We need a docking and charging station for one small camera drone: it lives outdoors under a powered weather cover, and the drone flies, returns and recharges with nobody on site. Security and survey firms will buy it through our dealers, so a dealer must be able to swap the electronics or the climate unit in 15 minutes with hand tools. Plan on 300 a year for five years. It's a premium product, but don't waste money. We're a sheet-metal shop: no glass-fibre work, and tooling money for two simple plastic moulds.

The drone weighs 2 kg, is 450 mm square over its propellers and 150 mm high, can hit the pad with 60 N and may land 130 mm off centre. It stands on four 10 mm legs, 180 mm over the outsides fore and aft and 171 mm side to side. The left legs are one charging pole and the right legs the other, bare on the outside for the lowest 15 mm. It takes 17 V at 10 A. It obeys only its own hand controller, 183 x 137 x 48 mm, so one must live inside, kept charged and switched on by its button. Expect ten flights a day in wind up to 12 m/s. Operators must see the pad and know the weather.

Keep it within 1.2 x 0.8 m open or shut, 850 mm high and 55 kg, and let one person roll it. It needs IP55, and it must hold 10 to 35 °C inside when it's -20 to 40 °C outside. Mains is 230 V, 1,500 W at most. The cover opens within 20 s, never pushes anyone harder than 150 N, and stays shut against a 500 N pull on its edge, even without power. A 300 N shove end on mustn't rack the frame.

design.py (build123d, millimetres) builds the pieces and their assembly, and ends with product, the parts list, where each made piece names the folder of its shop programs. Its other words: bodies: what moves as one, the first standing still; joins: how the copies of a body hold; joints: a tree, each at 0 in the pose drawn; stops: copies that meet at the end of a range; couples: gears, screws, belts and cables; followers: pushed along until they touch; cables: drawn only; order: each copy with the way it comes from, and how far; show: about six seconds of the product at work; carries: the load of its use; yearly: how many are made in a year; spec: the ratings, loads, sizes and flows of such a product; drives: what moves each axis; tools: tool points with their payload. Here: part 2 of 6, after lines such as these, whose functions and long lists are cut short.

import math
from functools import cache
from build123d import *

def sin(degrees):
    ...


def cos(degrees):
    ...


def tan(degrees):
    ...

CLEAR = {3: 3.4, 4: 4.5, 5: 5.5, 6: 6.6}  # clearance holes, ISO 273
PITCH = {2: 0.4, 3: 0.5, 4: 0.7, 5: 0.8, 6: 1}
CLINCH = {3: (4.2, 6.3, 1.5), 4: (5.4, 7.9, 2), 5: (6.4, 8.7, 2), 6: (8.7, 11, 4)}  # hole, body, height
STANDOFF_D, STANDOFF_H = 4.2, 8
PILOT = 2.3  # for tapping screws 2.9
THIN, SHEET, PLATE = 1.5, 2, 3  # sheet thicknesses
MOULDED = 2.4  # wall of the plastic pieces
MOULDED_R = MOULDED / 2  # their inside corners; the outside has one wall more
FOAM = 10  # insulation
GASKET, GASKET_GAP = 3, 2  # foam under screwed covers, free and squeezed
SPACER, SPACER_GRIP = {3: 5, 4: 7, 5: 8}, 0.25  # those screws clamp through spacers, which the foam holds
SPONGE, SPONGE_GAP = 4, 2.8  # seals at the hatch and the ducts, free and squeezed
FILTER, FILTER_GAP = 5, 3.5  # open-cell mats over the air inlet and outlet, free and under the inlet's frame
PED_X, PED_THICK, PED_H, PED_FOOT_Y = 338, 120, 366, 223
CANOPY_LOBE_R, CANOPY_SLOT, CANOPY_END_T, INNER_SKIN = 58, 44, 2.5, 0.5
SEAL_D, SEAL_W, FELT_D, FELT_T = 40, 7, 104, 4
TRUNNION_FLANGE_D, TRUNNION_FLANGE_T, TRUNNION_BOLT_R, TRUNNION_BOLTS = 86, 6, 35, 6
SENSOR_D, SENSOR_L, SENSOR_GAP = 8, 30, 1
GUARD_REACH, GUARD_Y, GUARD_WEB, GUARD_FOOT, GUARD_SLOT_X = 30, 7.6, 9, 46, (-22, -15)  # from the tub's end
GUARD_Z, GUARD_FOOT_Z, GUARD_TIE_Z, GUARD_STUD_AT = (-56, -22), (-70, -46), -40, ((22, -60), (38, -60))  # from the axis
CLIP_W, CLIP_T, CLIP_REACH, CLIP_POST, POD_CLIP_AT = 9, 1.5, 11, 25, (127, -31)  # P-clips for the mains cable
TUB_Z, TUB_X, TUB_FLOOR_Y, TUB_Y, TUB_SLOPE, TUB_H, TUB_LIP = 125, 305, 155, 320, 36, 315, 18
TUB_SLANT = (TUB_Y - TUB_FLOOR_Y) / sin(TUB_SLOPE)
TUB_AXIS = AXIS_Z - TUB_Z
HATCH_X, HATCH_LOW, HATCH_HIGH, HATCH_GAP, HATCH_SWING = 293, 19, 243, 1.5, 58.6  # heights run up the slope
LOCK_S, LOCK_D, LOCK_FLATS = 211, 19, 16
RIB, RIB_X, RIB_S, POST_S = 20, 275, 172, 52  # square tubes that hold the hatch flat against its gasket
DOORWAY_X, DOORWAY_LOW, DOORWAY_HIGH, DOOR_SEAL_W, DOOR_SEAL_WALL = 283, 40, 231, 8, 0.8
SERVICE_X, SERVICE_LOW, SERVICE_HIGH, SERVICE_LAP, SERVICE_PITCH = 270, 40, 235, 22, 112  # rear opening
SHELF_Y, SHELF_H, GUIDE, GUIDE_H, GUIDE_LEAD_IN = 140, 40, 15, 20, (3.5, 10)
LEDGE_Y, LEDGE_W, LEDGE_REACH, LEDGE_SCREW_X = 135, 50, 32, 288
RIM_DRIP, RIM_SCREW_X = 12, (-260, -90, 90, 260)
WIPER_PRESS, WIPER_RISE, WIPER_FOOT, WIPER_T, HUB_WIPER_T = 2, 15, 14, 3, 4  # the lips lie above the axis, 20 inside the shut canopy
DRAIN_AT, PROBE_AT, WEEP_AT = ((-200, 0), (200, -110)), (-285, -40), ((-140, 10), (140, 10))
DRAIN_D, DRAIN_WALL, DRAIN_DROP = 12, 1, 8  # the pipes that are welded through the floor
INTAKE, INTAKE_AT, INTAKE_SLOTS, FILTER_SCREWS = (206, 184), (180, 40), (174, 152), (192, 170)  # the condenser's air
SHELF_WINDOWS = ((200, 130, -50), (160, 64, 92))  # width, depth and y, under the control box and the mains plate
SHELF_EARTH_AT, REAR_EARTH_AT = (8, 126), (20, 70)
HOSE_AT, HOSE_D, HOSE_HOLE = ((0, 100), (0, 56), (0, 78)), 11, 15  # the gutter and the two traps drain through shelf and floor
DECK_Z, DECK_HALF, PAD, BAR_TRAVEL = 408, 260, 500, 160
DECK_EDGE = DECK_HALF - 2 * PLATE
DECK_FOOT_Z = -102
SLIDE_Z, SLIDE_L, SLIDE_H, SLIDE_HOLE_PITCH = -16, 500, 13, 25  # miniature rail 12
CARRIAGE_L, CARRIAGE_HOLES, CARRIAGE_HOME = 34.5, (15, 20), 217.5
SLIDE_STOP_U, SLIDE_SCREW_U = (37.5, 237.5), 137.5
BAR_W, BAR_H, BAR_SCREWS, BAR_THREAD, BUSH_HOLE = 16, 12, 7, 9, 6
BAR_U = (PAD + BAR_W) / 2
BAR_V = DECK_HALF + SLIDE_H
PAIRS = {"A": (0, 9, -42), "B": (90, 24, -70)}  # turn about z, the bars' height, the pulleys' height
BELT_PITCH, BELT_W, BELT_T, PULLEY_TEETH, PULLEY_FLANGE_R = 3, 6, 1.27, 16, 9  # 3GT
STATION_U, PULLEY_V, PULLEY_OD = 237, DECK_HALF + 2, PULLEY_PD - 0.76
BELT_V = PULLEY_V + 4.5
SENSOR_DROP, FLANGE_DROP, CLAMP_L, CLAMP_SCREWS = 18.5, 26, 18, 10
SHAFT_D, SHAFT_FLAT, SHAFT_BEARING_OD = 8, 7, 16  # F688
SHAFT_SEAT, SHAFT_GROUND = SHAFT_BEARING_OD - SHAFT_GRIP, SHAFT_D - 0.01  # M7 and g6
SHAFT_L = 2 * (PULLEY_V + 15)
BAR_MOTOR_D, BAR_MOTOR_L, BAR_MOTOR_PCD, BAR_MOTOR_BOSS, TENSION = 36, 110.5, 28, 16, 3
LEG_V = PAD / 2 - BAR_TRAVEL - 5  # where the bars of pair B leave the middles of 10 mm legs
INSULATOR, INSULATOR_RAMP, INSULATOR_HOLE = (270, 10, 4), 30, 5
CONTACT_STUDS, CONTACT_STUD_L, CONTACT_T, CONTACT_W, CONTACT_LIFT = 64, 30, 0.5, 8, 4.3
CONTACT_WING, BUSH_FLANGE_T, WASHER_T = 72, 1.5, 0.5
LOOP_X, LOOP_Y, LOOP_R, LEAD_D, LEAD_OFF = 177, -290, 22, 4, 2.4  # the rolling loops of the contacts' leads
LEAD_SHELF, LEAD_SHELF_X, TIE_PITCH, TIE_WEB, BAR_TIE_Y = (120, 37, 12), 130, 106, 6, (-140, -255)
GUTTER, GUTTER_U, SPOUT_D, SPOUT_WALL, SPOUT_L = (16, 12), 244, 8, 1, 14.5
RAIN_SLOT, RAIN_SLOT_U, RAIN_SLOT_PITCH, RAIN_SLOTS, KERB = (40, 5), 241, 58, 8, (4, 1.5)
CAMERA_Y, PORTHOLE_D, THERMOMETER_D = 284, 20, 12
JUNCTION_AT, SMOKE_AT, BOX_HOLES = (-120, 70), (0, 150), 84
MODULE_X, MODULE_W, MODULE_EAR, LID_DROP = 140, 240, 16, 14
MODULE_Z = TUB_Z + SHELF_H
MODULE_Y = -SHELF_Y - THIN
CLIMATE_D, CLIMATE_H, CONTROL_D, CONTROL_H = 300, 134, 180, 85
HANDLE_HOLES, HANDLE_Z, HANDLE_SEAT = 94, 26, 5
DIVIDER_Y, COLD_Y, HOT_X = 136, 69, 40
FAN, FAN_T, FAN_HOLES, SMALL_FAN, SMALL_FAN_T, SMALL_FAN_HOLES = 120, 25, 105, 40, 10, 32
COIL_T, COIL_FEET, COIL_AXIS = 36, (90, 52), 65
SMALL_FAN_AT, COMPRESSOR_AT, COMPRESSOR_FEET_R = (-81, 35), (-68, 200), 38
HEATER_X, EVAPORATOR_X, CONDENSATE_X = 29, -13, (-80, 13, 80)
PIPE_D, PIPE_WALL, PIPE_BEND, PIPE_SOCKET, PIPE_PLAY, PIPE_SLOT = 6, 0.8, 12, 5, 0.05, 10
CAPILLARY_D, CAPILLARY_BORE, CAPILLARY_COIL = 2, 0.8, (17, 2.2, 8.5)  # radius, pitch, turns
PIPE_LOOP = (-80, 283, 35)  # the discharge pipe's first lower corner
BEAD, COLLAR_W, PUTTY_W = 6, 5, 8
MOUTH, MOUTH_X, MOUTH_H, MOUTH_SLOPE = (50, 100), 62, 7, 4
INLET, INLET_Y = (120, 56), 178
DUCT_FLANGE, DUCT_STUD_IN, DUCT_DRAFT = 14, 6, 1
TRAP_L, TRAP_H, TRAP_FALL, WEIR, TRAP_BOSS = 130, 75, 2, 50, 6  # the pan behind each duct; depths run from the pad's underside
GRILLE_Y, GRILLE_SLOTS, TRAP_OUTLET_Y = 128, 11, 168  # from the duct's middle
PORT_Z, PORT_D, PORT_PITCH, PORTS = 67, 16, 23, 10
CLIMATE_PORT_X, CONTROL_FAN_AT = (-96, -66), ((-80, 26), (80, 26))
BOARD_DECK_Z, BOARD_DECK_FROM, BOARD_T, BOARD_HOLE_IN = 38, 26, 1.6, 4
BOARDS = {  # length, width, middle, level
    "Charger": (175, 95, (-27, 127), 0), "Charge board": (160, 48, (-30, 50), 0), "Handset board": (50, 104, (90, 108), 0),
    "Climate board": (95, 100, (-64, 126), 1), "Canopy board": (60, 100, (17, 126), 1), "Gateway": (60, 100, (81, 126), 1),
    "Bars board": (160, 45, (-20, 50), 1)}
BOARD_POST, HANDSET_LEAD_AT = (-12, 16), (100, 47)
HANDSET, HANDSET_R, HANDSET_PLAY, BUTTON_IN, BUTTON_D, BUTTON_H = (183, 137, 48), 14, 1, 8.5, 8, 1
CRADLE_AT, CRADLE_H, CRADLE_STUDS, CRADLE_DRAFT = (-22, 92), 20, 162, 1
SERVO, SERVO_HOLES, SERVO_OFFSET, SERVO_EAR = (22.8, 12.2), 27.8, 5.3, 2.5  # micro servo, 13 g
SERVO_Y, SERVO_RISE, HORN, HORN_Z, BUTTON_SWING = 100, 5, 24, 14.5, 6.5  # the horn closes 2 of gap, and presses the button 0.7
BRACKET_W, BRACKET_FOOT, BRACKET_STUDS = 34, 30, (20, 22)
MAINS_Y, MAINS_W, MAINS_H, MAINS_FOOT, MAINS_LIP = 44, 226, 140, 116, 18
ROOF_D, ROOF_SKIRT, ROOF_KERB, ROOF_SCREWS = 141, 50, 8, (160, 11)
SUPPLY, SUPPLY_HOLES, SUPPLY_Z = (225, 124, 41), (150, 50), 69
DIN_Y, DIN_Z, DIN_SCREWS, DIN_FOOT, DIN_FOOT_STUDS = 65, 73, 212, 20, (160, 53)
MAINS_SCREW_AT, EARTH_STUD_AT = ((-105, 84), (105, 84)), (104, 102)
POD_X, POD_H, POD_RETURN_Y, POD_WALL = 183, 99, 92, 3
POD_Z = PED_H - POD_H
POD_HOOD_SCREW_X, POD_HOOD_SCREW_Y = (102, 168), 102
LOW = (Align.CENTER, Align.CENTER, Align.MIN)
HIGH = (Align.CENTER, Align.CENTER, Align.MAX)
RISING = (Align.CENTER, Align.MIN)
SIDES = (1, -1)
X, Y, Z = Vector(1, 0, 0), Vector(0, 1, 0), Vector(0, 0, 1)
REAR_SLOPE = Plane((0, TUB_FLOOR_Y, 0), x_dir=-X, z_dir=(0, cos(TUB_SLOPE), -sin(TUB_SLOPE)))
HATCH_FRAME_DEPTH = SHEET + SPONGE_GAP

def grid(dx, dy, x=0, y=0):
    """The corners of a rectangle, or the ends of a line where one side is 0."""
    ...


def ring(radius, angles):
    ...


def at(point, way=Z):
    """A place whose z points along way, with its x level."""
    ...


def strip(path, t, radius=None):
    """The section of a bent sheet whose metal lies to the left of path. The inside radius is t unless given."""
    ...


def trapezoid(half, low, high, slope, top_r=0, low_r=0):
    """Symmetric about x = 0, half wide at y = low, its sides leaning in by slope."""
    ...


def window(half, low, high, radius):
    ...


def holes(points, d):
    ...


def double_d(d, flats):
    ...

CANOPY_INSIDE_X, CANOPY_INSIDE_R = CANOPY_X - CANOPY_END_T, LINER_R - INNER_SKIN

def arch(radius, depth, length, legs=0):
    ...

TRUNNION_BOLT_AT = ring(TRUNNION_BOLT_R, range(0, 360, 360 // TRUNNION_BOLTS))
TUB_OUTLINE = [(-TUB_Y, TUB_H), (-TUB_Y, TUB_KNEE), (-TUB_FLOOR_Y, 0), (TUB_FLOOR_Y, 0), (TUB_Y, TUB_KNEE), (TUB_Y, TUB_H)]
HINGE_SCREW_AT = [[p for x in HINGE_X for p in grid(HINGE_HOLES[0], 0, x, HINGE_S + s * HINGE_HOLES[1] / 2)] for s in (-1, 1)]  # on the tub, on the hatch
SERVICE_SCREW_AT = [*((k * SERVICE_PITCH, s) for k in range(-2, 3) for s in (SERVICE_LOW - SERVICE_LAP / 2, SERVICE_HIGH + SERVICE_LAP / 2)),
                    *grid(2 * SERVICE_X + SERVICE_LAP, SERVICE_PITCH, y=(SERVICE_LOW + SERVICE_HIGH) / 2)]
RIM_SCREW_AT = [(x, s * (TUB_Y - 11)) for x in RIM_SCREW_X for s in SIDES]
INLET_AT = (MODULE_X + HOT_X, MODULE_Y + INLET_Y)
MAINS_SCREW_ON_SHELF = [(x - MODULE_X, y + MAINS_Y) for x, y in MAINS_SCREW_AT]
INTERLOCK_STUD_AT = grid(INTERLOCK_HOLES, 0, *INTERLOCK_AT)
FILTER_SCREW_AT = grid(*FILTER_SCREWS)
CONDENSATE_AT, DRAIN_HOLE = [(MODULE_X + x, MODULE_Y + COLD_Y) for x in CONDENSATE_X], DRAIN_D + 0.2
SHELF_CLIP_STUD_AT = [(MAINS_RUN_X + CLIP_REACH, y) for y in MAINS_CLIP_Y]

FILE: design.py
@cache
def make_tub_end():
    with BuildPart() as end:
        with BuildSketch() as outline:
            Polygon(*TUB_OUTLINE, align=None)
            fillet(outline.vertices(), 2 * SHEET)
            with Locations((0, TUB_AXIS)):
                Circle(SEAL_D / 2 + 0.15, mode=Mode.SUBTRACT)
                add(holes(TRUNNION_BOLT_AT, CLINCH[6][0]), mode=Mode.SUBTRACT)
                add(holes(GUARD_STUD_AT, 4), mode=Mode.SUBTRACT)
        extrude(amount=PLATE)
    return end.part


@cache
def make_belt_guard():
    """Stands between the belt of pair B and the cables that come down from a trunnion, which are tied to it. Its origin is on the axis."""
    web, low, high = THIN - GUARD_REACH, GUARD_FOOT_Z[0], GUARD_Z[1]
    with BuildPart() as guard:
        with BuildSketch(Plane.XY.offset(low)):
            add(strip([(web, -GUARD_WEB), (web, GUARD_Y), (0, GUARD_Y), (0, GUARD_FOOT)], THIN))
        extrude(amount=high - low)
        with BuildSketch(Plane.XZ):
            with Locations((0, GUARD_FOOT_Z[1])):  # clears the trunnion's flange
                Rectangle(TRUNNION_FLANGE_T + 1, high - low, align=(Align.MAX, Align.MIN))
            with Locations((-GUARD_REACH, GUARD_Z[0])):  # the cables leave under the web
                Rectangle(3 * THIN, high - low, align=(Align.MIN, Align.MAX))
            with Locations(*[(x, GUARD_TIE_Z) for x in GUARD_SLOT_X]):
                SlotOverall(6, 2, rotation=90)
        extrude(amount=GUARD_FOOT, both=True, mode=Mode.SUBTRACT)
        with BuildSketch(Plane.YZ):
            add(holes(GUARD_STUD_AT, CLEAR[4]))
        extrude(amount=-THIN, mode=Mode.SUBTRACT)
    return guard.part


def make_end_liner():
    low, high = SHELF_H + 5, 145
    with BuildPart() as liner:
        with BuildSketch():
            add(trapezoid(TUB_FLOOR_Y + low * tan(TUB_SLOPE) - 16, low, high, -TUB_SLOPE, 5, 5))
        extrude(amount=FOAM)
    return liner.part


def make_hatch_frame():
    """Stands behind the front slope, from the floor to the knee, and carries the hatch's gasket."""
    low = (SHEET - HATCH_FRAME_DEPTH * sin(TUB_SLOPE)) / cos(TUB_SLOPE)
    high = TUB_SLANT + (HATCH_FRAME_DEPTH * cos(TUB_SLOPE) - SHEET) / sin(TUB_SLOPE)
    with BuildPart() as frame:
        with BuildSketch():
            with Locations((0, low)):
                Rectangle(2 * TUB_X, high - low, align=RISING)
            add(window(DOORWAY_X, DOORWAY_LOW, DOORWAY_HIGH, 3), mode=Mode.SUBTRACT)
            add(holes(INTERLOCK_STUD_AT, 3), mode=Mode.SUBTRACT)
        extrude(amount=-SHEET)
    return frame.part


def make_hatch_gasket():
    """A hollow D seal, which the hatch flattens with about 40 N a metre."""
    r, wall = DOOR_SEAL_W / 2, DOOR_SEAL_WALL
    way = window(DOORWAY_X + r, DOORWAY_LOW - r, DOORWAY_HIGH + r, 3 + r).face().outer_wire()
    with BuildPart() as gasket:
        for inset, mode in ((0, Mode.ADD), (wall, Mode.SUBTRACT)):
            with BuildSketch(Plane.YZ) as section:
                with Locations((DOORWAY_LOW - r, SPONGE - r)):
                    Circle(r - inset)
                split(bisect_by=Plane.XZ.offset(-inset), keep=Keep.BOTTOM)
            sweep(section.sketch, way, mode=mode)
    return gasket.part


def make_hatch():
    with BuildPart() as hatch:
        with BuildSketch():
            add(window(HATCH_X, HATCH_LOW, HATCH_HIGH, 2))
            add(holes(HINGE_SCREW_AT[1], CLINCH[3][0]), mode=Mode.SUBTRACT)
            with Locations(Location((0, LOCK_S), 90)):
                add(double_d(LOCK_D + 0.2, LOCK_FLATS + 0.2), mode=Mode.SUBTRACT)
        extrude(amount=-SHEET)
    return hatch.part


def make_hatch_liner():
    with BuildPart() as liner:
        with BuildSketch():
            add(window(RIB_X - RIB - 1, POST_S, RIB_S - 1, 5))
        extrude(amount=-FOAM)
    return liner.part


def box_tube(width, depth, low, high):
    with BuildPart() as tube:
        with BuildSketch(Plane.XY.offset(low)):
            Rectangle(width, depth)
            Rectangle(width - 2 * SHEET, depth - 2 * SHEET, mode=Mode.SUBTRACT)
        extrude(amount=high - low)
    return tube.part


def make_hatch_rib():
    return box_tube(RIB, RIB, -RIB_X, RIB_X)


def make_hatch_post():
    return box_tube(RIB, RIB, 0, RIB_S - POST_S)


EXHAUST_Z = SHELF_H + COIL_AXIS  # above the tub's floor
EXHAUST_S = (EXHAUST_Z + GASKET_GAP * sin(TUB_SLOPE)) / cos(TUB_SLOPE)
EXHAUST_Y = MODULE_Y + CLIMATE_D + SPONGE_GAP
EXHAUST_L = TUB_FLOOR_Y + EXHAUST_Z * tan(TUB_SLOPE) + GASKET_GAP / cos(TUB_SLOPE) - EXHAUST_Y


def make_rear_cover():
    with BuildPart() as cover:
        with BuildSketch():
            add(window(SERVICE_X + SERVICE_LAP, SERVICE_LOW - SERVICE_LAP, SERVICE_HIGH + SERVICE_LAP, 8))
            add(holes(SERVICE_SCREW_AT, CLEAR[4]), mode=Mode.SUBTRACT)
            add(holes([REAR_EARTH_AT], 4), mode=Mode.SUBTRACT)
            with Locations((-MODULE_X - HOT_X, EXHAUST_S)):
                with GridLocations(56, 8, 2, 17):
                    SlotOverall(52, 4, mode=Mode.SUBTRACT)
        extrude(amount=SHEET)
    return cover.part


def make_rear_gasket():
    with BuildPart() as gasket:
        with BuildSketch():
            add(window(SERVICE_X + SERVICE_LAP, SERVICE_LOW - SERVICE_LAP, SERVICE_HIGH + SERVICE_LAP, 8))
            add(window(SERVICE_X, SERVICE_LOW, SERVICE_HIGH, 8), mode=Mode.SUBTRACT)
            add(holes(SERVICE_SCREW_AT, SPACER[4] - SPACER_GRIP), mode=Mode.SUBTRACT)
        extrude(amount=GASKET)
    return gasket.part


def make_exhaust_duct():
    """Square tube from the condenser's fan to the rear cover, mitred to the slope."""
    with BuildPart() as duct:
        with BuildSketch(Plane.XZ):
            Rectangle(FAN, FAN)
            Rectangle(FAN - 2 * SHEET, FAN - 2 * SHEET, mode=Mode.SUBTRACT)
        extrude(amount=-EXHAUST_L - FAN)
        split(bisect_by=Plane((0, EXHAUST_L, 0), z_dir=REAR_SLOPE.z_dir), keep=Keep.BOTTOM)
    return duct.part


def make_exhaust_gasket():
    with BuildPart() as gasket:
        with BuildSketch():
            RectangleRounded(FAN + 8, FAN + 8, 3)
            Rectangle(FAN - 6, FAN - 6, mode=Mode.SUBTRACT)
        extrude(amount=SPONGE)
    return gasket.part


def make_inlet_filter():
    """Open-cell foam under the floor's slots. It comes off with its frame, to be washed."""
    with BuildPart() as mat:
        with BuildSketch():
            RectangleRounded(*INTAKE, 5)
            add(holes(FILTER_SCREW_AT, SPACER[4] - SPACER_GRIP), mode=Mode.SUBTRACT)
        extrude(amount=FILTER)
    return mat.part


def make_filter_frame():
    length, width = (side / 2 - 2 for side in INTAKE_SLOTS)
    with BuildPart() as frame:
        with BuildSketch():
            RectangleRounded(*INTAKE, 5)
            with GridLocations(length + 4, width + 4, 2, 2):
                RectangleRounded(length, width, 2, mode=Mode.SUBTRACT)
            add(holes(FILTER_SCREW_AT, CLEAR[4]), mode=Mode.SUBTRACT)
        extrude(amount=THIN)
    return frame.part


def make_outlet_filter():
    """Open-cell foam, cut over size and pushed into the exhaust duct behind the rear cover's slots. It pulls out to be washed."""
    inside = FAN - 2 * SHEET
    with BuildPart() as mat:
        with BuildSketch():
            RectangleRounded(inside + 2, inside / cos(TUB_SLOPE), 2)
        extrude(amount=FILTER)
    return mat.part


@cache
def make_intake_wall():
    """Two of them ring the floor's slots up to the shelf: water in the tub stays out of the filter, and the condenser draws only outside air."""
    x, y = (side / 2 + 2 + THIN for side in INTAKE)
    with BuildPart() as wall:
        with BuildSketch():
            add(strip([(THIN - x, -y), (x, -y), (x, y)], THIN))
        extrude(amount=SHELF_H - 2 * SHEET)
    return wall.part


def make_condensate_pipe():
    """Leads a cold chamber's water from the shelf out through the floor."""
    return make_sleeve(DRAIN_D - 2 * DRAIN_WALL, DRAIN_D, DRAIN_DROP + SHELF_H)


def make_drain_pipe():
    """Welded in flush with the floor, so that no water stands."""
    return make_sleeve(DRAIN_D - 2 * DRAIN_WALL, DRAIN_D, DRAIN_DROP + SHEET)


def make_shelf():
    """Carries the modules. What water reaches it runs off to the floor, with its drains and its probe."""
    with BuildPart() as shelf:
        with BuildSketch(Plane.YZ):
            add(strip([(SHELF_Y, SHEET), (SHELF_Y, SHELF_H), (-SHELF_Y, SHELF_H), (-SHELF_Y, SHEET)], SHEET))
        extrude(amount=TUB_X, both=True)
        with BuildSketch(Plane.XY.offset(SHELF_H)):
            with Locations(INLET_AT):
                RectangleRounded(*INLET, 6)
            add(holes(MAINS_SCREW_ON_SHELF, CLINCH[4][0]))
            add(holes([PROBE_AT], CLINCH[6][0]))
            add(holes([SHELF_EARTH_AT, *SHELF_CLIP_STUD_AT], 4))
            add(holes(HOSE_AT, HOSE_HOLE))
            add(holes(CONDENSATE_AT, DRAIN_HOLE))
            for width, depth, y in SHELF_WINDOWS:
                with Locations((-MODULE_X, y)):
                    RectangleRounded(width, depth, 10)
        extrude(amount=-SHEET, mode=Mode.SUBTRACT)
        with BuildSketch(Plane.XZ):  # lets water reach the drains
            with Locations(*[(x, SHEET) for x, _ in DRAIN_AT]):
                Rectangle(20, 8)
        extrude(amount=SHELF_Y, both=True, mode=Mode.SUBTRACT)
    return shelf.part


GUIDE_X = MODULE_W / 2 + 0.5 + GUIDE / 2
GUIDE_L, GUIDE_THREAD = 180, 10


@cache
def make_guide_bar():
    """Its +x side guides the module."""
    aside, along = GUIDE_LEAD_IN
    with BuildPart() as bar:
        Box(GUIDE, GUIDE_H, GUIDE_L, align=HIGH)
        with BuildSketch(Plane.XZ):
            Polygon((GUIDE / 2 - aside, 0), (GUIDE / 2, -along), (GUIDE / 2, 0), align=None)
        extrude(amount=GUIDE_H / 2, both=True, mode=Mode.SUBTRACT)
        Hole(2, GUIDE_THREAD + 2 * PITCH[4])  # tapped M4
    return bar.part


@cache
def make_ledge():
    with BuildPart() as ledge:
        with BuildSketch(Plane.XZ):
            add(strip([(0, -30), (0, 0), (-LEDGE_REACH, 0)], PLATE))
        extrude(amount=LEDGE_W / 2, both=True)
        with Locations((LEDGE_SCREW_X - TUB_X, 0, 0)):
            Hole(CLINCH[5][0] / 2, PLATE)
    return ledge.part


LEAD_SHELF_TIE = LOOP_Y + TUB_Y - SHEET


@cache
def make_lead_shelf():
    """A contact's lead unrolls onto it, and is tied to it at its fixed end."""
    length, reach, drop = LEAD_SHELF
    with BuildPart() as shelf:
        with BuildSketch(Plane.YZ):
            add(strip([(reach, 0), (0, 0), (0, -drop)], SHEET))
        extrude(amount=length / 2, both=True)
        with BuildSketch():
            with Locations(*grid(TIE_PITCH, TIE_WEB + 2, y=LEAD_SHELF_TIE)):
                SlotOverall(6, 2)
        extrude(amount=-SHEET, mode=Mode.SUBTRACT)
    return shelf.part


def make_rim():
    """Frames the pad, covers the bar drives, and drips over the tub's walls."""
    half_x, half_y = TUB_X + PLATE + 2 * SHEET, TUB_Y + 1 + SHEET
    with BuildPart() as rim:
        for plane, half, length in ((Plane.XZ, half_x, half_y), (Plane.YZ, half_y, half_x)):
            with BuildSketch(plane):
                add(strip([(half, SHEET - RIM_DRIP), (half, SHEET), (-half, SHEET), (-half, SHEET - RIM_DRIP)], SHEET))
            extrude(amount=length - 2 * SHEET - 0.5, both=True)
        with BuildSketch():
            RectangleRounded(PAD, PAD, 6)
            add(holes(RIM_SCREW_AT, CLEAR[4]))
            add(holes(grid(0, 2 * CAMERA_Y), PORTHOLE_D + 0.3))
        extrude(amount=SHEET, mode=Mode.SUBTRACT)
    return rim.part


HUB_WIPER_R = CANOPY_LOBE_R - 3.5
LONG_WIPER_L, LONG_WIPER_REACH = 2 * CANOPY_INSIDE_X - 1, math.sqrt(CANOPY_INSIDE_R ** 2 - WIPER_RISE ** 2) - TUB_Y + WIPER_PRESS
END_WIPER_L, END_WIPER_REACH = TUB_Y - HUB_WIPER_R - HUB_WIPER_T, CANOPY_INSIDE_X - TUB_X - PLATE + WIPER_PRESS


def wiper_profile(reach):
    """A lip of EPDM sponge, which bends aside under about 7 N a metre."""
    return [(0, -WIPER_FOOT), (WIPER_T, -WIPER_FOOT), (WIPER_T, -WIPER_T), (reach, -WIPER_T), (reach, 0), (0, 0)]


def wiper(length, reach):
    with BuildPart() as seal:
        with BuildSketch():
            Polygon(*wiper_profile(reach), align=None)
        extrude(amount=length / 2, both=True)
    return seal.part


def make_long_wiper():
    return wiper(LONG_WIPER_L, LONG_WIPER_REACH)


def make_end_wiper():
    return wiper(END_WIPER_L, END_WIPER_REACH)


def make_hub_wiper():
    """Passes under the hub, from one end wiper to the other."""
    return arch(HUB_WIPER_R, HUB_WIPER_T, END_WIPER_REACH, WIPER_RISE)


# ---------------------------------------------------------------- deck and bars

SLIDE_HOLE_U = [s * u for s in SIDES for u in (*SLIDE_STOP_U, SLIDE_SCREW_U)]
BAR_MOTOR_SCREW_AT = ring(BAR_MOTOR_PCD / 2, range(45, 360, 90))
BAR_SENSOR_U = (CARRIAGE_HOME, CARRIAGE_HOME - BAR_TRAVEL)
DUCT_AT = grid(2 * MOUTH_X, 0, MODULE_X, MODULE_Y + COLD_Y)
DUCT_STUD_ALONG = grid(0, MOUTH[1] + TRAP_L + 2 * (DUCT_FLANGE - DUCT_STUD_IN), y=-TRAP_L / 2)  # the duct hangs upside down, so its trap lies toward -y
DUCT_STUD_AT = [(x, y - along) for x, y in DUCT_AT for _, along in DUCT_STUD_ALONG]
BOX_STUD_AT = [p for x, y in (JUNCTION_AT, SMOKE_AT) for p in grid(BOX_HOLES, 0, x, y)]
DECK_SCREW_AT = grid(2 * LEDGE_SCREW_X, 2 * LEDGE_Y)


def make_deck():
    """The landing pad. Its four flanges carry the rails, motors and cross shafts."""
    with BuildPart() as deck:
        for turn, _, axis in PAIRS.values():
            with BuildSketch(Plane.YZ.rotated((0, 0, turn))):
                add(strip([(DECK_HALF, axis - FLANGE_DROP), (DECK_HALF, 0), (-DECK_HALF, 0), (-DECK_HALF, axis - FLANGE_DROP)], PLATE))
            extrude(amount=DECK_EDGE - 0.5, both=True)
            for side in SIDES:  # the motor's side, then the idler's
                with BuildSketch(Plane.XZ.rotated((0, 0, turn)).offset(side * (DECK_HALF - PLATE / 2))):
                    add(holes([(u, SLIDE_Z) for u in SLIDE_HOLE_U], CLINCH[3][0]))
                    add(holes([(STATION_U, axis)], SHAFT_SEAT))  # reamed
                    with Locations((-STATION_U, axis)):  # slots tension the belts
                        SlotCenterToCenter(TENSION, BAR_MOTOR_BOSS + 0.2 if side > 0 else CLEAR[5])
                        if side > 0:
                            with Locations(*BAR_MOTOR_SCREW_AT):
                                SlotCenterToCenter(TENSION, CLEAR[3])
                    if side < 0:
                        add(holes([(u, axis - SENSOR_DROP) for u in BAR_SENSOR_U], SENSOR_D))  # tapped M8 x 1
                extrude(amount=PLATE / 2, both=True, mode=Mode.SUBTRACT)
        for x, y in DECK_SCREW_AT:
            with BuildSketch(Plane((0, y, 0), x_dir=X * x, z_dir=Y * -x)):
                add(strip([(DECK_HALF - PLATE, DECK_FOOT_Z + 10), (DECK_HALF - PLATE, DECK_FOOT_Z), (LEDGE_SCREW_X + 10, DECK_FOOT_Z)], PLATE))
            extrude(amount=LEDGE_W / 2, both=True)
        with BuildSketch():
            add(holes(DECK_SCREW_AT, CLEAR[5]))
            add(holes(DUCT_STUD_AT + BOX_STUD_AT, 3))
            add(holes([(0, 0)], THERMOMETER_D))  # tapped M12 x 1
            with PolarLocations(RAIN_SLOT_U, 4):  # over the gutter
                with GridLocations(1, RAIN_SLOT_PITCH, 1, RAIN_SLOTS):
                    SlotOverall(*RAIN_SLOT, rotation=90)
            with Locations(*[(x, y + GRILLE_Y) for x, y in DUCT_AT]):  # over the ducts' traps, flush so that the legs slide across
                with GridLocations(1, 9, 1, GRILLE_SLOTS):
                    SlotOverall(MOUTH[0] - 6, 6)
        extrude(amount=DECK_FOOT_Z, mode=Mode.SUBTRACT)
    return deck.part


KERB_L = 2 * (DECK_EDGE - 0.5) - KERB[0]


def make_kerb():
    """Four of them ring the pad outside its slots; the bars pass over them."""
    with BuildPart() as kerb:
        Box(KERB_L, *KERB)
    return kerb.part


SPOUT_HOLE = SPOUT_D + 0.1


def gutter(outlet):
    """A channel, mitred at both ends. Four of them hang under the pad's slots and keep its rain off rails and electrics."""
    width, depth = GUTTER
    with BuildPart() as channel:
        with BuildSketch():
            add(trapezoid(GUTTER_U - width / 2, -width / 2, width / 2, -45))
        extrude(amount=depth)
        with Locations((0, 0, THIN)):
            Box(2 * GUTTER_U + width, width - 2 * THIN, depth, align=LOW, mode=Mode.SUBTRACT)
        if outlet:
            Hole(SPOUT_HOLE / 2)
    return channel.part


def make_gutter():
    return gutter(outlet=False)


def make_outlet_gutter():
    return gutter(outlet=True)


def make_spout():
    return make_sleeve(SPOUT_D - 2 * SPOUT_WALL, SPOUT_D, SPOUT_L)


def bar(contact):
    with BuildPart() as body:
        Box(BAR_W, 2 * BAR_V, BAR_H)
        for s in SIDES:
            with Locations(*[at((x, s * BAR_V, 0), Y * s) for x, _ in grid(BAR_SCREWS, 0)]):
                Hole(1.5, BAR_THREAD + 2 * PITCH[3])  # tapped M3
        if contact:
            with Locations(*[at((0, y, 0), X) for _, y in grid(0, CONTACT_STUDS)]):
                Hole(BUSH_HOLE / 2)
    return body.part


def make_charging_bar():
    return bar(contact=True)


def make_centring_bar():
    return bar(contact=False)


def carriage_plate(pair):
    """Joins carriage, bar and belt clamp; flat, so that it serves either hand. Its origin is the carriage's middle."""
    _, bar_z, axis = PAIRS[pair]
    top, belt, reach = bar_z - SLIDE_Z, axis - SLIDE_Z, BAR_U - CARRIAGE_HOME
    tail, half, body, nose = belt - SENSOR_DROP - 6, CLAMP_L / 2, 14, BAR_W / 2
    with BuildPart() as plate:
        with BuildSketch() as outline:
            Polygon((-half, tail), (half, tail), (half, -body - 3), (body, -body), (body, 0), (reach + nose, top - BAR_H / 2), (reach + nose, top + BAR_H / 2),
                    (reach - BAR_W, top + BAR_H / 2), (-body, body + 2), (-body, -body), (-half, -body - 3), align=None)
            fillet(outline.vertices(), 2)
            add(holes([*grid(*CARRIAGE_HOLES), *grid(BAR_SCREWS, 0, reach, top), *grid(CLAMP_SCREWS, 0, 0, belt)], CLEAR[3]), mode=Mode.SUBTRACT)
        extrude(amount=PLATE / 2, both=True)
    return plate.part


def make_short_carriage_plate():
    return carriage_plate("A")


def make_long_carriage_plate():
    return carriage_plate("B")

@cache
def make_belt_clamp():
    """The belt is pushed sideways into a toothed groove. Turned half round, it takes the other run."""
    depth, land, groove = BAR_V - BELT_V + BELT_W / 2, PULLEY_OD / 2, BELT_T + 0.12
    with BuildPart() as clamp:
        with Locations((0, -4, 0)):
            Box(CLAMP_L, 14.8, depth, align=(Align.CENTER, Align.MIN, Align.MIN))
        with BuildSketch(Plane.XY.offset(depth)):
            with Locations((0, land)):
                Rectangle(CLAMP_L, groove, align=RISING)
                with GridLocations(BELT_PITCH, 1, CLAMP_L // BELT_PITCH, 1):
                    Rectangle(1.8, 2.4)
        extrude(amount=-BELT_W, mode=Mode.SUBTRACT)
        with Locations(*grid(CLAMP_SCREWS, 0)):
            Hole(PILOT / 2)
    return clamp.part


SHAFT_FLAT_L = 10


@cache
def make_cross_shaft():
    with BuildPart() as shaft:
        Cylinder(SHAFT_GROUND / 2, SHAFT_L, rotation=(0, 90, 0))
        with Locations(*[(s * (SHAFT_L - SHAFT_FLAT_L) / 2, 0, SHAFT_FLAT - SHAFT_D / 2) for s in SIDES]):  # for the set screws
            Box(SHAFT_FLAT_L, SHAFT_D, SHAFT_D, align=LOW, mode=Mode.SUBTRACT)
    return shaft.part


@cache
def make_insulator():
    """Its ends are ramps, up which a leg can slide."""
    length, width, t = INSULATOR
    with BuildPart() as insulator:
        with BuildSketch(Plane.XZ):
            add(trapezoid(length / 2, 0, t, 90 - INSULATOR_RAMP))
        extrude(amount=width / 2, both=True)
        with Locations(*grid(CONTACT_STUDS, 0)):
            Hole(INSULATOR_HOLE / 2)
    return insulator.part


@cache
def make_contact():
    """A leaf with an arched wing for each of two legs, which press them flat with 6 N each. Its studs are welded on behind, so its face is smooth."""
    wing = [(LEG_V - CONTACT_WING / 2, 0), (LEG_V, CONTACT_LIFT), (LEG_V + CONTACT_WING / 2, 0)]
    with BuildPart() as contact:
        with BuildSketch(Plane.XZ):
            add(strip([*((-x, z) for x, z in wing[::-1]), *wing], CONTACT_T, 2))
        extrude(amount=CONTACT_W / 2, both=True)
    return contact.part


DUCT_H = DECK_Z - PLATE - (MODULE_Z + CLIMATE_H + THIN + MOUTH_H + SPONGE_GAP)
DUCT_FOOT = Plane((0, 0, DUCT_H), x_dir=X, z_dir=(0, sin(MOUTH_SLOPE), cos(MOUTH_SLOPE)))
TRAP_FLOOR = Plane((0, -TRAP_OUTLET_Y, TRAP_H), x_dir=X, z_dir=(0, sin(TRAP_FALL), cos(TRAP_FALL)))


def drafted(front, rear, inset, start, floor, floor_r=0):
    """A length of duct or trap between these y, inset from its outside, which narrows from this depth down to a floor with rounded edges or without."""
    grown = 1 + (DUCT_H - start) * tan(DUCT_DRAFT) - inset
    with BuildPart() as room:
        with BuildSketch(Plane.XY.offset(start)):
            add(window(MOUTH[0] / 2 + grown, rear - grown, front + grown, 6 - inset - start * tan(DUCT_DRAFT)))
        extrude(amount=DUCT_H + 2 * MOUTH_H - start, taper=DUCT_DRAFT)
        split(bisect_by=floor, keep=Keep.BOTTOM)
        if floor_r:
            fillet(room.faces().sort_by(Axis.Z)[-1].edges(), floor_r)
    return room.part


def duct_form():
    """The outside of the duct and its trap."""
    w, half = MOUTH[0], MOUTH[1] / 2
    with BuildPart() as form:
        with BuildSketch():
            add(window(w / 2 + 6, -half - TRAP_L - DUCT_FLANGE, half + DUCT_FLANGE, 5))
        extrude(amount=PLATE)
        add(drafted(half, -half - TRAP_L, 0, 0, TRAP_FLOOR, MOULDED_R + MOULDED))
        fillet(form.faces().filter_by(Plane.XY).sort_by(Axis.Z)[1].inner_wires()[0].edges(), MOULDED_R)
        add(drafted(half, -half, 0, 0, DUCT_FOOT))
        root = form.faces().filter_by(TRAP_FLOOR)[0].edges().filter_by(Axis.X).sort_by(Axis.Y)[-1]
        corner = Vector(root.center().Y, root.center().Z)
        with BuildSketch(Plane.YZ) as cove:  # where the trap's floor meets the duct's wall
            Polygon(corner, corner + Vector(-cos(TRAP_FALL), sin(TRAP_FALL)) * MOULDED, corner + Vector(1, -1), corner + Vector(sin(DUCT_DRAFT), cos(DUCT_DRAFT)) * MOULDED, align=None)
            fillet(cove.vertices().sort_by_distance(corner)[0], MOULDED_R)
        extrude(amount=w / 2 - MOULDED_R - MOULDED, both=True)
        with BuildSketch(Plane.XY.offset(TRAP_H - 1)):  # boss for the elbow
            add(holes([(0, -TRAP_OUTLET_Y)], SPOUT_D + 2 * MOULDED))
        extrude(amount=TRAP_BOSS + 1, taper=DUCT_DRAFT)
        fillet(form.faces().filter_by(TRAP_FLOOR).sort_by(SortBy.AREA)[-1].inner_wires()[0].edges(), MOULDED_R)
    return form.part


def duct_hollow():
    """The air's way, the pan behind the weir, and the holes for the studs and the elbow."""
    half = MOUTH[1] / 2
    weir = -half - 2 * (DUCT_H - TRAP_H) * tan(DUCT_DRAFT) - 2 + MOULDED
    with BuildPart() as hollow:
        add(drafted(half, -half - TRAP_L, MOULDED, 0, Plane.XY.offset(WEIR)))
        add(drafted(half, -half, MOULDED, WEIR, DUCT_FOOT.offset(1)))
        add(drafted(weir, -half - TRAP_L, MOULDED, WEIR, TRAP_FLOOR.offset(-MOULDED), MOULDED_R))
        with Locations(*DUCT_STUD_ALONG):
            Cylinder(CLEAR[3] / 2, PLATE, align=LOW)
        with Locations((0, -TRAP_OUTLET_Y)):
            Cylinder(SPOUT_HOLE / 2, DUCT_H, align=LOW)
    return hollow.part


@cache
def make_air_duct():
    """Hangs from the pad. The grille lies over its trap: rain drains from there by a hose, and only air passes over the weir.
    Its foot slopes, so that the air conditioner wedges under the gasket as it slides home."""
    with BuildPart() as duct:
        add(duct_form())
        add(duct_hollow(), mode=Mode.SUBTRACT)
    return duct.part


@cache
def make_duct_gasket():
    w, d = MOUTH
    with BuildPart() as gasket:
        with BuildSketch():
            RectangleRounded(w + 6, d + 6, 4)
            RectangleRounded(w - 5, d - 5, 2, mode=Mode.SUBTRACT)
        extrude(amount=SPONGE)
    return gasket.part


# ---------------------------------------------------------------- pull-out modules and mains plate

def lid_screw_at(depth, height):
    return grid(depth - 60, 0, depth / 2, height - LID_DROP / 2)


def module_tray(depth, height, gap=0):
    """Four walls folded up, which end this gap under the lid; the front one has ears that are screwed to the guide bars."""
    half, relief, side = MODULE_W / 2, 2 * THIN + 0.5, height - max(gap, THIN)
    with BuildPart() as tray:
        with BuildSketch(Plane.YZ):
            add(strip([(0, height - gap), (0, 0), (depth, 0), (depth, height - gap)], THIN))
        extrude(amount=half - relief, both=True)
        with BuildSketch(Plane.XZ.offset(-depth / 2)):
            add(strip([(-half, side), (-half, 0), (half, 0), (half, side)], THIN))
        extrude(amount=depth / 2 - relief, both=True)
        with BuildSketch(Plane.YZ.offset(-half), Plane.YZ.offset(half - THIN)):  # the side walls reach to the end walls
            with Locations((depth / 2, relief)):
                Rectangle(depth - 2 * THIN - 0.4, side - relief, align=RISING)
        extrude(amount=THIN)
        for y in (0, depth - THIN):  # the end walls close the corners
            with BuildSketch(Plane.XZ.offset(-y)):
                with Locations((0, relief)):
                    Rectangle(MODULE_W, side - relief, align=RISING)
                    if y == 0:
                        Rectangle(MODULE_W + 2 * MODULE_EAR, GUIDE_H - relief, align=RISING)
                        add(holes(grid(2 * GUIDE_X, 0, y=EAR_Z - relief), CLEAR[4]), mode=Mode.SUBTRACT)
            extrude(amount=-THIN)
        with BuildSketch(Plane.XZ):
            add(holes(grid(HANDLE_HOLES, 0, y=HANDLE_Z), CLINCH[4][0]))
        extrude(amount=-THIN, mode=Mode.SUBTRACT)
        with BuildSketch(Plane.YZ):
            add(holes(lid_screw_at(depth, height), PILOT))
        extrude(amount=half, both=True, mode=Mode.SUBTRACT)
    return tray.part


def module_lid(depth):
    half = MODULE_W / 2 + THIN
    with BuildPart() as lid:
        with BuildSketch(Plane.XZ):
            add(strip([(half, -LID_DROP), (half, THIN), (-half, THIN), (-half, -LID_DROP)], THIN))
        extrude(amount=-depth)
        with BuildSketch(Plane.YZ):
            add(holes(lid_screw_at(depth, 0), CLEAR[3]))
        extrude(amount=half, both=True, mode=Mode.SUBTRACT)
    return lid.part


def small_fan_holes(*points):
    with BuildSketch() as pattern:
        with Locations(*points):
            Circle(SMALL_FAN / 2 - 2)
            add(holes(grid(SMALL_FAN_HOLES, SMALL_FAN_HOLES), CLINCH[3][0]))
    return pattern.sketch


EAR_Z = GUIDE_H / 2
CONDENSER_Y, FAN_HOLE = CLIMATE_D - THIN - SPONGE_GAP - FAN_T - COIL_T / 2, FAN - 6
DIVIDER_H = CLIMATE_H - THIN - GASKET_GAP
COIL_AT = [Location((EVAPORATOR_X, COLD_Y, THIN), 90), Location((HOT_X, CONDENSER_Y, THIN))]  # each with its fan toward +y
COIL_STUD_AT = [tuple((place * Pos(x, y)).position)[:2] for place in COIL_AT for x, y in grid(COIL_FEET[0], 0, y=-COIL_FEET[1] / 2)]
COMPRESSOR_STUD_AT = [(COMPRESSOR_AT[0] + x, COMPRESSOR_AT[1] + y) for x, y in ring(COMPRESSOR_FEET_R, (60, 180, 300))]
HEATER_STUD_AT = grid(0, 60, HEATER_X + 14, COLD_Y)
CLIMATE_STUD_AT = COIL_STUD_AT + COMPRESSOR_STUD_AT + HEATER_STUD_AT
PORT_X = [(k - (PORTS - 1) / 2) * PORT_PITCH for k in range(PORTS)]
LEAD_AT, GROMMET_D = grid(180, 0, -10, 110), 16  # through the divider
COIL_H = COIL_AXIS - THIN + FAN / 2
TUBE_Z, TUBE_OFF, TUBE_END = [COIL_AXIS + 20 * k - 50 for k in range(6)], -3, FAN / 2 + 4.5  # the coils' tubes
PIPE_X, PIPE_SLOT_Z = EVAPORATOR_X - TUBE_OFF, TUBE_Z[4] - 7
COMPRESSOR_H, ACCUMULATOR_AT, ACCUMULATOR_H, DRIER_L = 90, (-14, 34), 84, 75


def make_climate_tray():
    with BuildPart() as tray:
        add(module_tray(CLIMATE_D, CLIMATE_H, GASKET_GAP))
        with BuildSketch():
            with Locations((HOT_X, INLET_Y)):
                RectangleRounded(*INLET, 6)
            add(holes(CLIMATE_STUD_AT, 4))
            add(holes([(x, COLD_Y) for x in CONDENSATE_X], 6))  # a drain in each of the three cold chambers
        extrude(amount=THIN, mode=Mode.SUBTRACT)
        with BuildSketch(Plane.XZ):
            add(holes([(x, PORT_Z) for x in CLIMATE_PORT_X], PORT_D + 0.2))
            add(small_fan_holes(SMALL_FAN_AT))
        extrude(amount=-THIN, mode=Mode.SUBTRACT)
        with BuildSketch(Plane.XZ.offset(-CLIMATE_D)):
            add(holes([(HOT_X, COIL_AXIS)], FAN_HOLE))
        extrude(amount=THIN, mode=Mode.SUBTRACT)
    return tray.part


def mouth_holes():
    with BuildSketch() as pattern:
        with Locations(*grid(2 * MOUTH_X, 0, y=COLD_Y)):
            RectangleRounded(MOUTH[0] - 2 * SHEET, MOUTH[1] - 2 * SHEET, 2)
    return pattern.sketch


def make_climate_lid():
    with BuildPart() as lid:
        add(module_lid(CLIMATE_D))
        extrude(mouth_holes(), THIN, mode=Mode.SUBTRACT)
    return lid.part


def make_lid_gasket():
    """Closed-cell foam under the whole lid; the walls, the divider and the baffles press into it."""
    with BuildPart() as gasket:
        with BuildSketch():
            add(window(MODULE_W / 2 - 0.5, 0, CLIMATE_D, 1))
            add(mouth_holes(), mode=Mode.SUBTRACT)
        extrude(amount=-GASKET)
    return gasket.part


def make_corner_bead():
    """Sealant in a corner of the tray, from the floor to the rim."""
    with BuildPart() as bead:
        Box(2 * BEAD, 2 * BEAD, DIVIDER_H, align=Align.MIN)
        fillet(bead.edges().group_by(Axis.Z)[0], THIN)
        split(bisect_by=Plane((BEAD, 0, 0), z_dir=X + Y), keep=Keep.BOTTOM)
    return bead.part


def make_fan_collar():
    """Squeezed between the condenser's fan and the tray's wall, so that no hot air goes round again."""
    with BuildPart() as collar:
        with BuildSketch():
            Circle(FAN_HOLE / 2 + COLLAR_W)
            Circle(FAN_HOLE / 2, mode=Mode.SUBTRACT)
        extrude(amount=SPONGE)
    return collar.part


@cache
def make_duct_mouth():
    with BuildPart() as mouth:
        add(box_tube(*MOUTH, 0, 2 * MOUTH_H))
        split(bisect_by=Plane((0, 0, MOUTH_H), z_dir=(0, sin(MOUTH_SLOPE), cos(MOUTH_SLOPE))), keep=Keep.BOTTOM)
    return mouth.part


@cache
def make_baffle():
    """Closes the cold room round the evaporator, and round the heater, so that all the air passes through them."""
    with BuildPart() as baffle:
        with BuildSketch():
            add(window(DIVIDER_Y - COLD_Y, 0, DIVIDER_H, 1))
            Rectangle(FAN, COIL_H, align=RISING, mode=Mode.SUBTRACT)
        extrude(amount=SPONGE)
    return baffle.part


def make_divider():
    """Parts the cold room from the hot one, seam-welded to the floor and both walls. The brazed circuit is lowered into its slot."""
    with BuildPart() as divider:
        with BuildSketch(Plane.XZ) as outline:
            Rectangle(MODULE_W - 2 * THIN - 0.2, DIVIDER_H, align=RISING)
            fillet(outline.vertices().group_by(Axis.Y)[0], THIN)
            add(holes([(x, z - THIN) for x, z in LEAD_AT], GROMMET_D), mode=Mode.SUBTRACT)
            with Locations((PIPE_X, PIPE_SLOT_Z - THIN)):
                Rectangle(PIPE_SLOT, DIVIDER_H, align=RISING, mode=Mode.SUBTRACT)
        extrude(amount=-THIN)
    return divider.part


def make_pipe_seal():
    """Fills the divider's slot round the two pipes."""
    with BuildPart() as seal:
        for width, low, y, t in ((PIPE_SLOT, PIPE_SLOT_Z, 0, THIN), (2 * PIPE_SLOT, PIPE_SLOT_Z - 5, THIN, 4)):
            with BuildSketch(Plane.XZ.offset(-y)):
                with Locations((0, low)):
                    Rectangle(width, DIVIDER_H + THIN - low, align=RISING)
                add([holes([(0, TUBE_Z[5])], PIPE_D), holes([(0, TUBE_Z[4])], CAPILLARY_D)], mode=Mode.SUBTRACT)
            extrude(amount=-t)
    return seal.part


# R134a: compressor -> discharge pipe -> condenser -> drier -> capillary -> evaporator -> suction pipe -> accumulator
COLD_END, HOT_END, HOT_TUBE_Y = COLD_Y + TUBE_END, HOT_X - TUBE_END, CONDENSER_Y + TUBE_OFF
SUCTION_X, SUCTION_Y = (COMPRESSOR_AT[k] + ACCUMULATOR_AT[k] for k in (0, 1))
LOOP_DOWN, LOOP_UP = PIPE_LOOP[:2], (PIPE_LOOP[0] + 2 * PIPE_BEND + 1.5 * PIPE_D, PIPE_LOOP[1])  # the hanging loop takes the compressor's shake
DISCHARGE_WAY = [(*COMPRESSOR_AT, THIN + COMPRESSOR_H - PIPE_SOCKET), (*COMPRESSOR_AT, TUBE_Z[5]), (*LOOP_DOWN, TUBE_Z[5]), PIPE_LOOP, (*LOOP_UP, PIPE_LOOP[2]), (*LOOP_UP, TUBE_Z[5]),
                 (LOOP_UP[0], HOT_TUBE_Y, TUBE_Z[5]), (HOT_END + PIPE_SOCKET, HOT_TUBE_Y, TUBE_Z[5])]
SUCTION_WAY = [(PIPE_X, COLD_END - PIPE_SOCKET, TUBE_Z[5]), (PIPE_X, DIVIDER_Y + 22, TUBE_Z[5]), (SUCTION_X, DIVIDER_Y + 22, TUBE_Z[5]),
               (SUCTION_X, SUCTION_Y, TUBE_Z[5]), (SUCTION_X, SUCTION_Y, THIN + ACCUMULATOR_H - PIPE_SOCKET)]


def bent_tube(corners, d, bore, radius):
    with BuildPart() as tube:
        with BuildLine():
            FilletPolyline(*corners, radius=radius)
        with BuildSketch(Plane(corners[0], z_dir=Vector(corners[1]) - Vector(corners[0]))):
            Circle(d / 2)
            Circle(bore / 2, mode=Mode.SUBTRACT)
        sweep()
    return tube.part


def make_discharge_pipe():
    return bent_tube(DISCHARGE_WAY, PIPE_D, PIPE_D - 2 * PIPE_WALL, PIPE_BEND)


def make_suction_pipe():
    return bent_tube(SUCTION_WAY, PIPE_D, PIPE_D - 2 * PIPE_WALL, PIPE_BEND)


def board_holes(name, x=0, y=0):
    length, width = BOARDS[name][:2]
    post = [(x + BOARD_POST[0], y + BOARD_POST[1])] if length > 3 * width else []  # long boards have a fifth, by their plugs
    return grid(length - 2 * BOARD_HOLE_IN, width - 2 * BOARD_HOLE_IN, x, y) + post


STANDOFF_AT = [[p for name, (*_, middle, on) in BOARDS.items() if on == level for p in board_holes(name, *middle)] for level in (0, 1)]
BOARD_DECK_SCREW_AT = grid(100, 0, (BOARD_DECK_FROM + CONTROL_D) / 2, BOARD_DECK_Z - 8)


def make_control_tray():
    with BuildPart() as tray:
        add(module_tray(CONTROL_D, CONTROL_H))
        with BuildSketch():
            add(holes(STANDOFF_AT[0], STANDOFF_D))
        extrude(amount=THIN, mode=Mode.SUBTRACT)
        with BuildSketch(Plane.XZ):
            add(holes([(x, PORT_Z) for x in PORT_X], PORT_D + 0.2))
            add(small_fan_holes(*CONTROL_FAN_AT))
        extrude(amount=-THIN, mode=Mode.SUBTRACT)
        with BuildSketch(Plane.XZ.offset(-CONTROL_D)):  # the fans' air leaves at the rear, under and over the board deck
            with Locations((0, BOARD_DECK_Z + 2)):
                with GridLocations(10, 36, 21, 2):
                    SlotOverall(24, 3, rotation=90)
        extrude(amount=THIN, mode=Mode.SUBTRACT)
        with BuildSketch(Plane.YZ):
            add(holes(BOARD_DECK_SCREW_AT, CLEAR[3]))
        extrude(amount=MODULE_W / 2, both=True, mode=Mode.SUBTRACT)
    return tray.part


CRADLE_STUD_AT = grid(0, CRADLE_STUDS, *CRADLE_AT)
SERVO_X, SERVO_Z = CRADLE_AT[0] + HANDSET[0] / 2 - BUTTON_IN + HORN, MOULDED + HANDSET[2] + SERVO_RISE  # its axis, from the lid's top
BRACKET_AT = (SERVO_X + SERVO_OFFSET, SERVO_Y + SERVO_EAR + SHEET)
BRACKET_STUD_AT = grid(BRACKET_STUDS[0], 0, BRACKET_AT[0], BRACKET_AT[1] + BRACKET_STUDS[1])


def make_control_lid():
    with BuildPart() as lid:
        add(module_lid(CONTROL_D))
        with BuildSketch():
            add(holes(CRADLE_STUD_AT + BRACKET_STUD_AT, 3))
            add(holes([HANDSET_LEAD_AT], GROMMET_D))
        extrude(amount=THIN, mode=Mode.SUBTRACT)
    return lid.part


BOARD_DECK_X = MODULE_W / 2 - THIN


def make_board_deck():
    with BuildPart() as deck:
        with BuildSketch(Plane.XZ.offset(-BOARD_DECK_FROM)):
            add(strip([(BOARD_DECK_X, -14), (BOARD_DECK_X, THIN), (-BOARD_DECK_X, THIN), (-BOARD_DECK_X, -14)], THIN))
        extrude(amount=BOARD_DECK_FROM - CONTROL_D + 2)
        with BuildSketch():
            add(holes(STANDOFF_AT[1], STANDOFF_D))
        extrude(amount=THIN, mode=Mode.SUBTRACT)
        with BuildSketch(Plane.YZ):
            add(holes([(y, z - BOARD_DECK_Z) for y, z in BOARD_DECK_SCREW_AT], CLINCH[3][0]))
        extrude(amount=BOARD_DECK_X, both=True, mode=Mode.SUBTRACT)
    return deck.part


def board(name):
    with BuildPart() as laminate:
        with BuildSketch():
            Rectangle(*BOARDS[name][:2])
            add(holes(board_holes(name), 3.2), mode=Mode.SUBTRACT)
        extrude(amount=BOARD_T)
    return laminate.part


def make_canopy_board():
    return board("Canopy board")


def make_bars_board():
    return board("Bars board")


def make_charge_board():
    return board("Charge board")


def make_climate_board():
    return board("Climate board")


def make_handset_board():
    return board("Handset board")


def make_cradle():
    """Locates the drone's hand controller, which a strap holds down on its floor."""
    length, width, r = HANDSET[0] + 2 * HANDSET_PLAY, HANDSET[1] + 2 * HANDSET_PLAY, HANDSET_R + HANDSET_PLAY
    with BuildPart() as cradle:
        with BuildSketch():
            RectangleRounded(length + 2 * MOULDED, width + 2 * MOULDED, r + MOULDED)
        extrude(amount=CRADLE_H, taper=CRADLE_DRAFT)
        with BuildSketch():  # ears
            RectangleRounded(30, CRADLE_STUDS + 12, 6)
        extrude(amount=MOULDED)
        fillet(cradle.edges().filter_by(Axis.X).group_by(Axis.Z)[1].sort_by_distance((0, 0, 0))[:2], HANDSET_PLAY)
        with BuildSketch(Plane.XY.offset(CRADLE_H)):
            spread = (CRADLE_H - MOULDED) * tan(CRADLE_DRAFT)
            RectangleRounded(length + 2 * spread, width + 2 * spread, r + spread)
        extrude(amount=CRADLE_H - MOULDED, dir=-Z, taper=CRADLE_DRAFT, mode=Mode.SUBTRACT)
        fillet(cradle.faces().filter_by(Plane.XY).group_by(Axis.Z)[1].sort_by(SortBy.AREA)[-1].edges(), HANDSET_PLAY)
        with BuildSketch():
            RectangleRounded(length - 50, width - 50, r)
            add(holes(grid(0, CRADLE_STUDS), CLEAR[3]))
        extrude(amount=MOULDED, mode=Mode.SUBTRACT)
    return cradle.part


def make_servo_bracket():
    """The servo drops into its notch, and is screwed on from the side away from the horn."""
    with BuildPart() as bracket:
        with BuildSketch(Plane.YZ):
            add(strip([(-SHEET, SERVO_Z + 5), (-SHEET, 0), (BRACKET_FOOT, 0)], SHEET))
        extrude(amount=BRACKET_W / 2, both=True)
        with BuildSketch(Plane.XZ):
            with Locations((0, SERVO_Z)):
                Rectangle(SERVO[0] + 0.5, SERVO[1] + 0.5)
                add(holes(grid(SERVO_HOLES, 0), 2))  # tapped M2
        extrude(amount=SHEET, mode=Mode.SUBTRACT)
        with Locations(*grid(BRACKET_STUDS[0], 0, y=BRACKET_STUDS[1])):
            Hole(CLEAR[3] / 2, SHEET)
    return bracket.part


ROOF_SCREW_AT, DIN_FOOT_AT = grid(ROOF_SCREWS[0], 0, y=ROOF_SCREWS[1]), grid(DIN_FOOT_STUDS[0], 0, y=DIN_FOOT_STUDS[1])


def make_mains_plate():
    """The supply hangs on its upright, the rail bracket stands on its foot, the roof lies on its lip."""
    with BuildPart() as plate:
        with BuildSketch(Plane.YZ):
            add(strip([(MAINS_LIP, MAINS_H), (0, MAINS_H), (0, 0), (MAINS_FOOT, 0)], SHEET))
        extrude(amount=MAINS_W / 2, both=True)
        with BuildSketch():
            add(holes(MAINS_SCREW_AT, CLEAR[4]))
            add(holes([*DIN_FOOT_AT, EARTH_STUD_AT], 4))
        extrude(amount=SHEET, mode=Mode.SUBTRACT)
        with BuildSketch(Plane.XZ):
            add(holes(grid(*SUPPLY_HOLES, y=SUPPLY_Z), CLEAR[4]))
        extrude(amount=-SHEET, mode=Mode.SUBTRACT)
        with BuildSketch(Plane.XY.offset(MAINS_H)):
            add(holes(ROOF_SCREW_AT, CLINCH[4][0]))
        extrude(amount=-SHEET, mode=Mode.SUBTRACT)
    return plate.part


def make_rail_bracket():
    """Holds the switchgear facing the rear opening, with 25 mm for the wires above and below."""
    with BuildPart() as bracket:
        with BuildSketch(Plane.YZ):
            add(strip([(DIN_Y - DIN_FOOT, SHEET), (DIN_Y, SHEET), (DIN_Y, DIN_Z + 20)], SHEET))
        extrude(amount=MAINS_W / 2, both=True)
        with BuildSketch(Plane.XZ.offset(-DIN_Y)):
            add(holes(grid(DIN_SCREWS, 0, y=DIN_Z), 4))
            add(window(MAINS_W / 2 - 30, 16, DIN_Z - 22, 6))  # air for the supply
        extrude(amount=SHEET, mode=Mode.SUBTRACT)
        with Locations(*[(x, y, 2 * SHEET) for x, y in DIN_FOOT_AT]):
            Hole(CLEAR[4] / 2, SHEET)
    return bracket.part


def make_mains_roof():
    """Keeps spray off the supply and the switchgear; its skirt hangs beside the supply's terminals."""
    half = MAINS_W / 2 + 2 * THIN
    with BuildPart() as roof:
        with BuildSketch(Plane.XZ):
            add(strip([(half - THIN, ROOF_KERB), (half - THIN, THIN), (-half, THIN), (-half, -ROOF_SKIRT)], THIN))
        extrude(amount=-ROOF_D)
        with Locations(*ROOF_SCREW_AT):
            Hole(CLEAR[4] / 2, THIN)
    return roof.part



POD_FLOOR_Z, POD_CEILING_Z = POD_Z + POD_WALL, PED_H - POD_WALL
POD_HOOD_SCREW_AT = [(x, s * POD_HOOD_SCREW_Y) for x in POD_HOOD_SCREW_X for s in SIDES]
PLUG_THREAD, STOP_BUTTON_D, GLAND_D, SOUNDER_D, ANEMOMETER_STUD, RAIN_STUD = 24, 22, 12, 12, 12, 20
POD_BOX_V, POD_FLOOR_Y = 339, POD_HOOD_SCREW_Y + 6.5
POD_CLIP_HEADING = 217  # the clip's stud lies square to the mains cable
POD_CLIP_STUD_AT = (POD_CLIP_AT[0] + CLIP_REACH * cos(POD_CLIP_HEADING), POD_CLIP_AT[1] + CLIP_REACH * sin(POD_CLIP_HEADING))
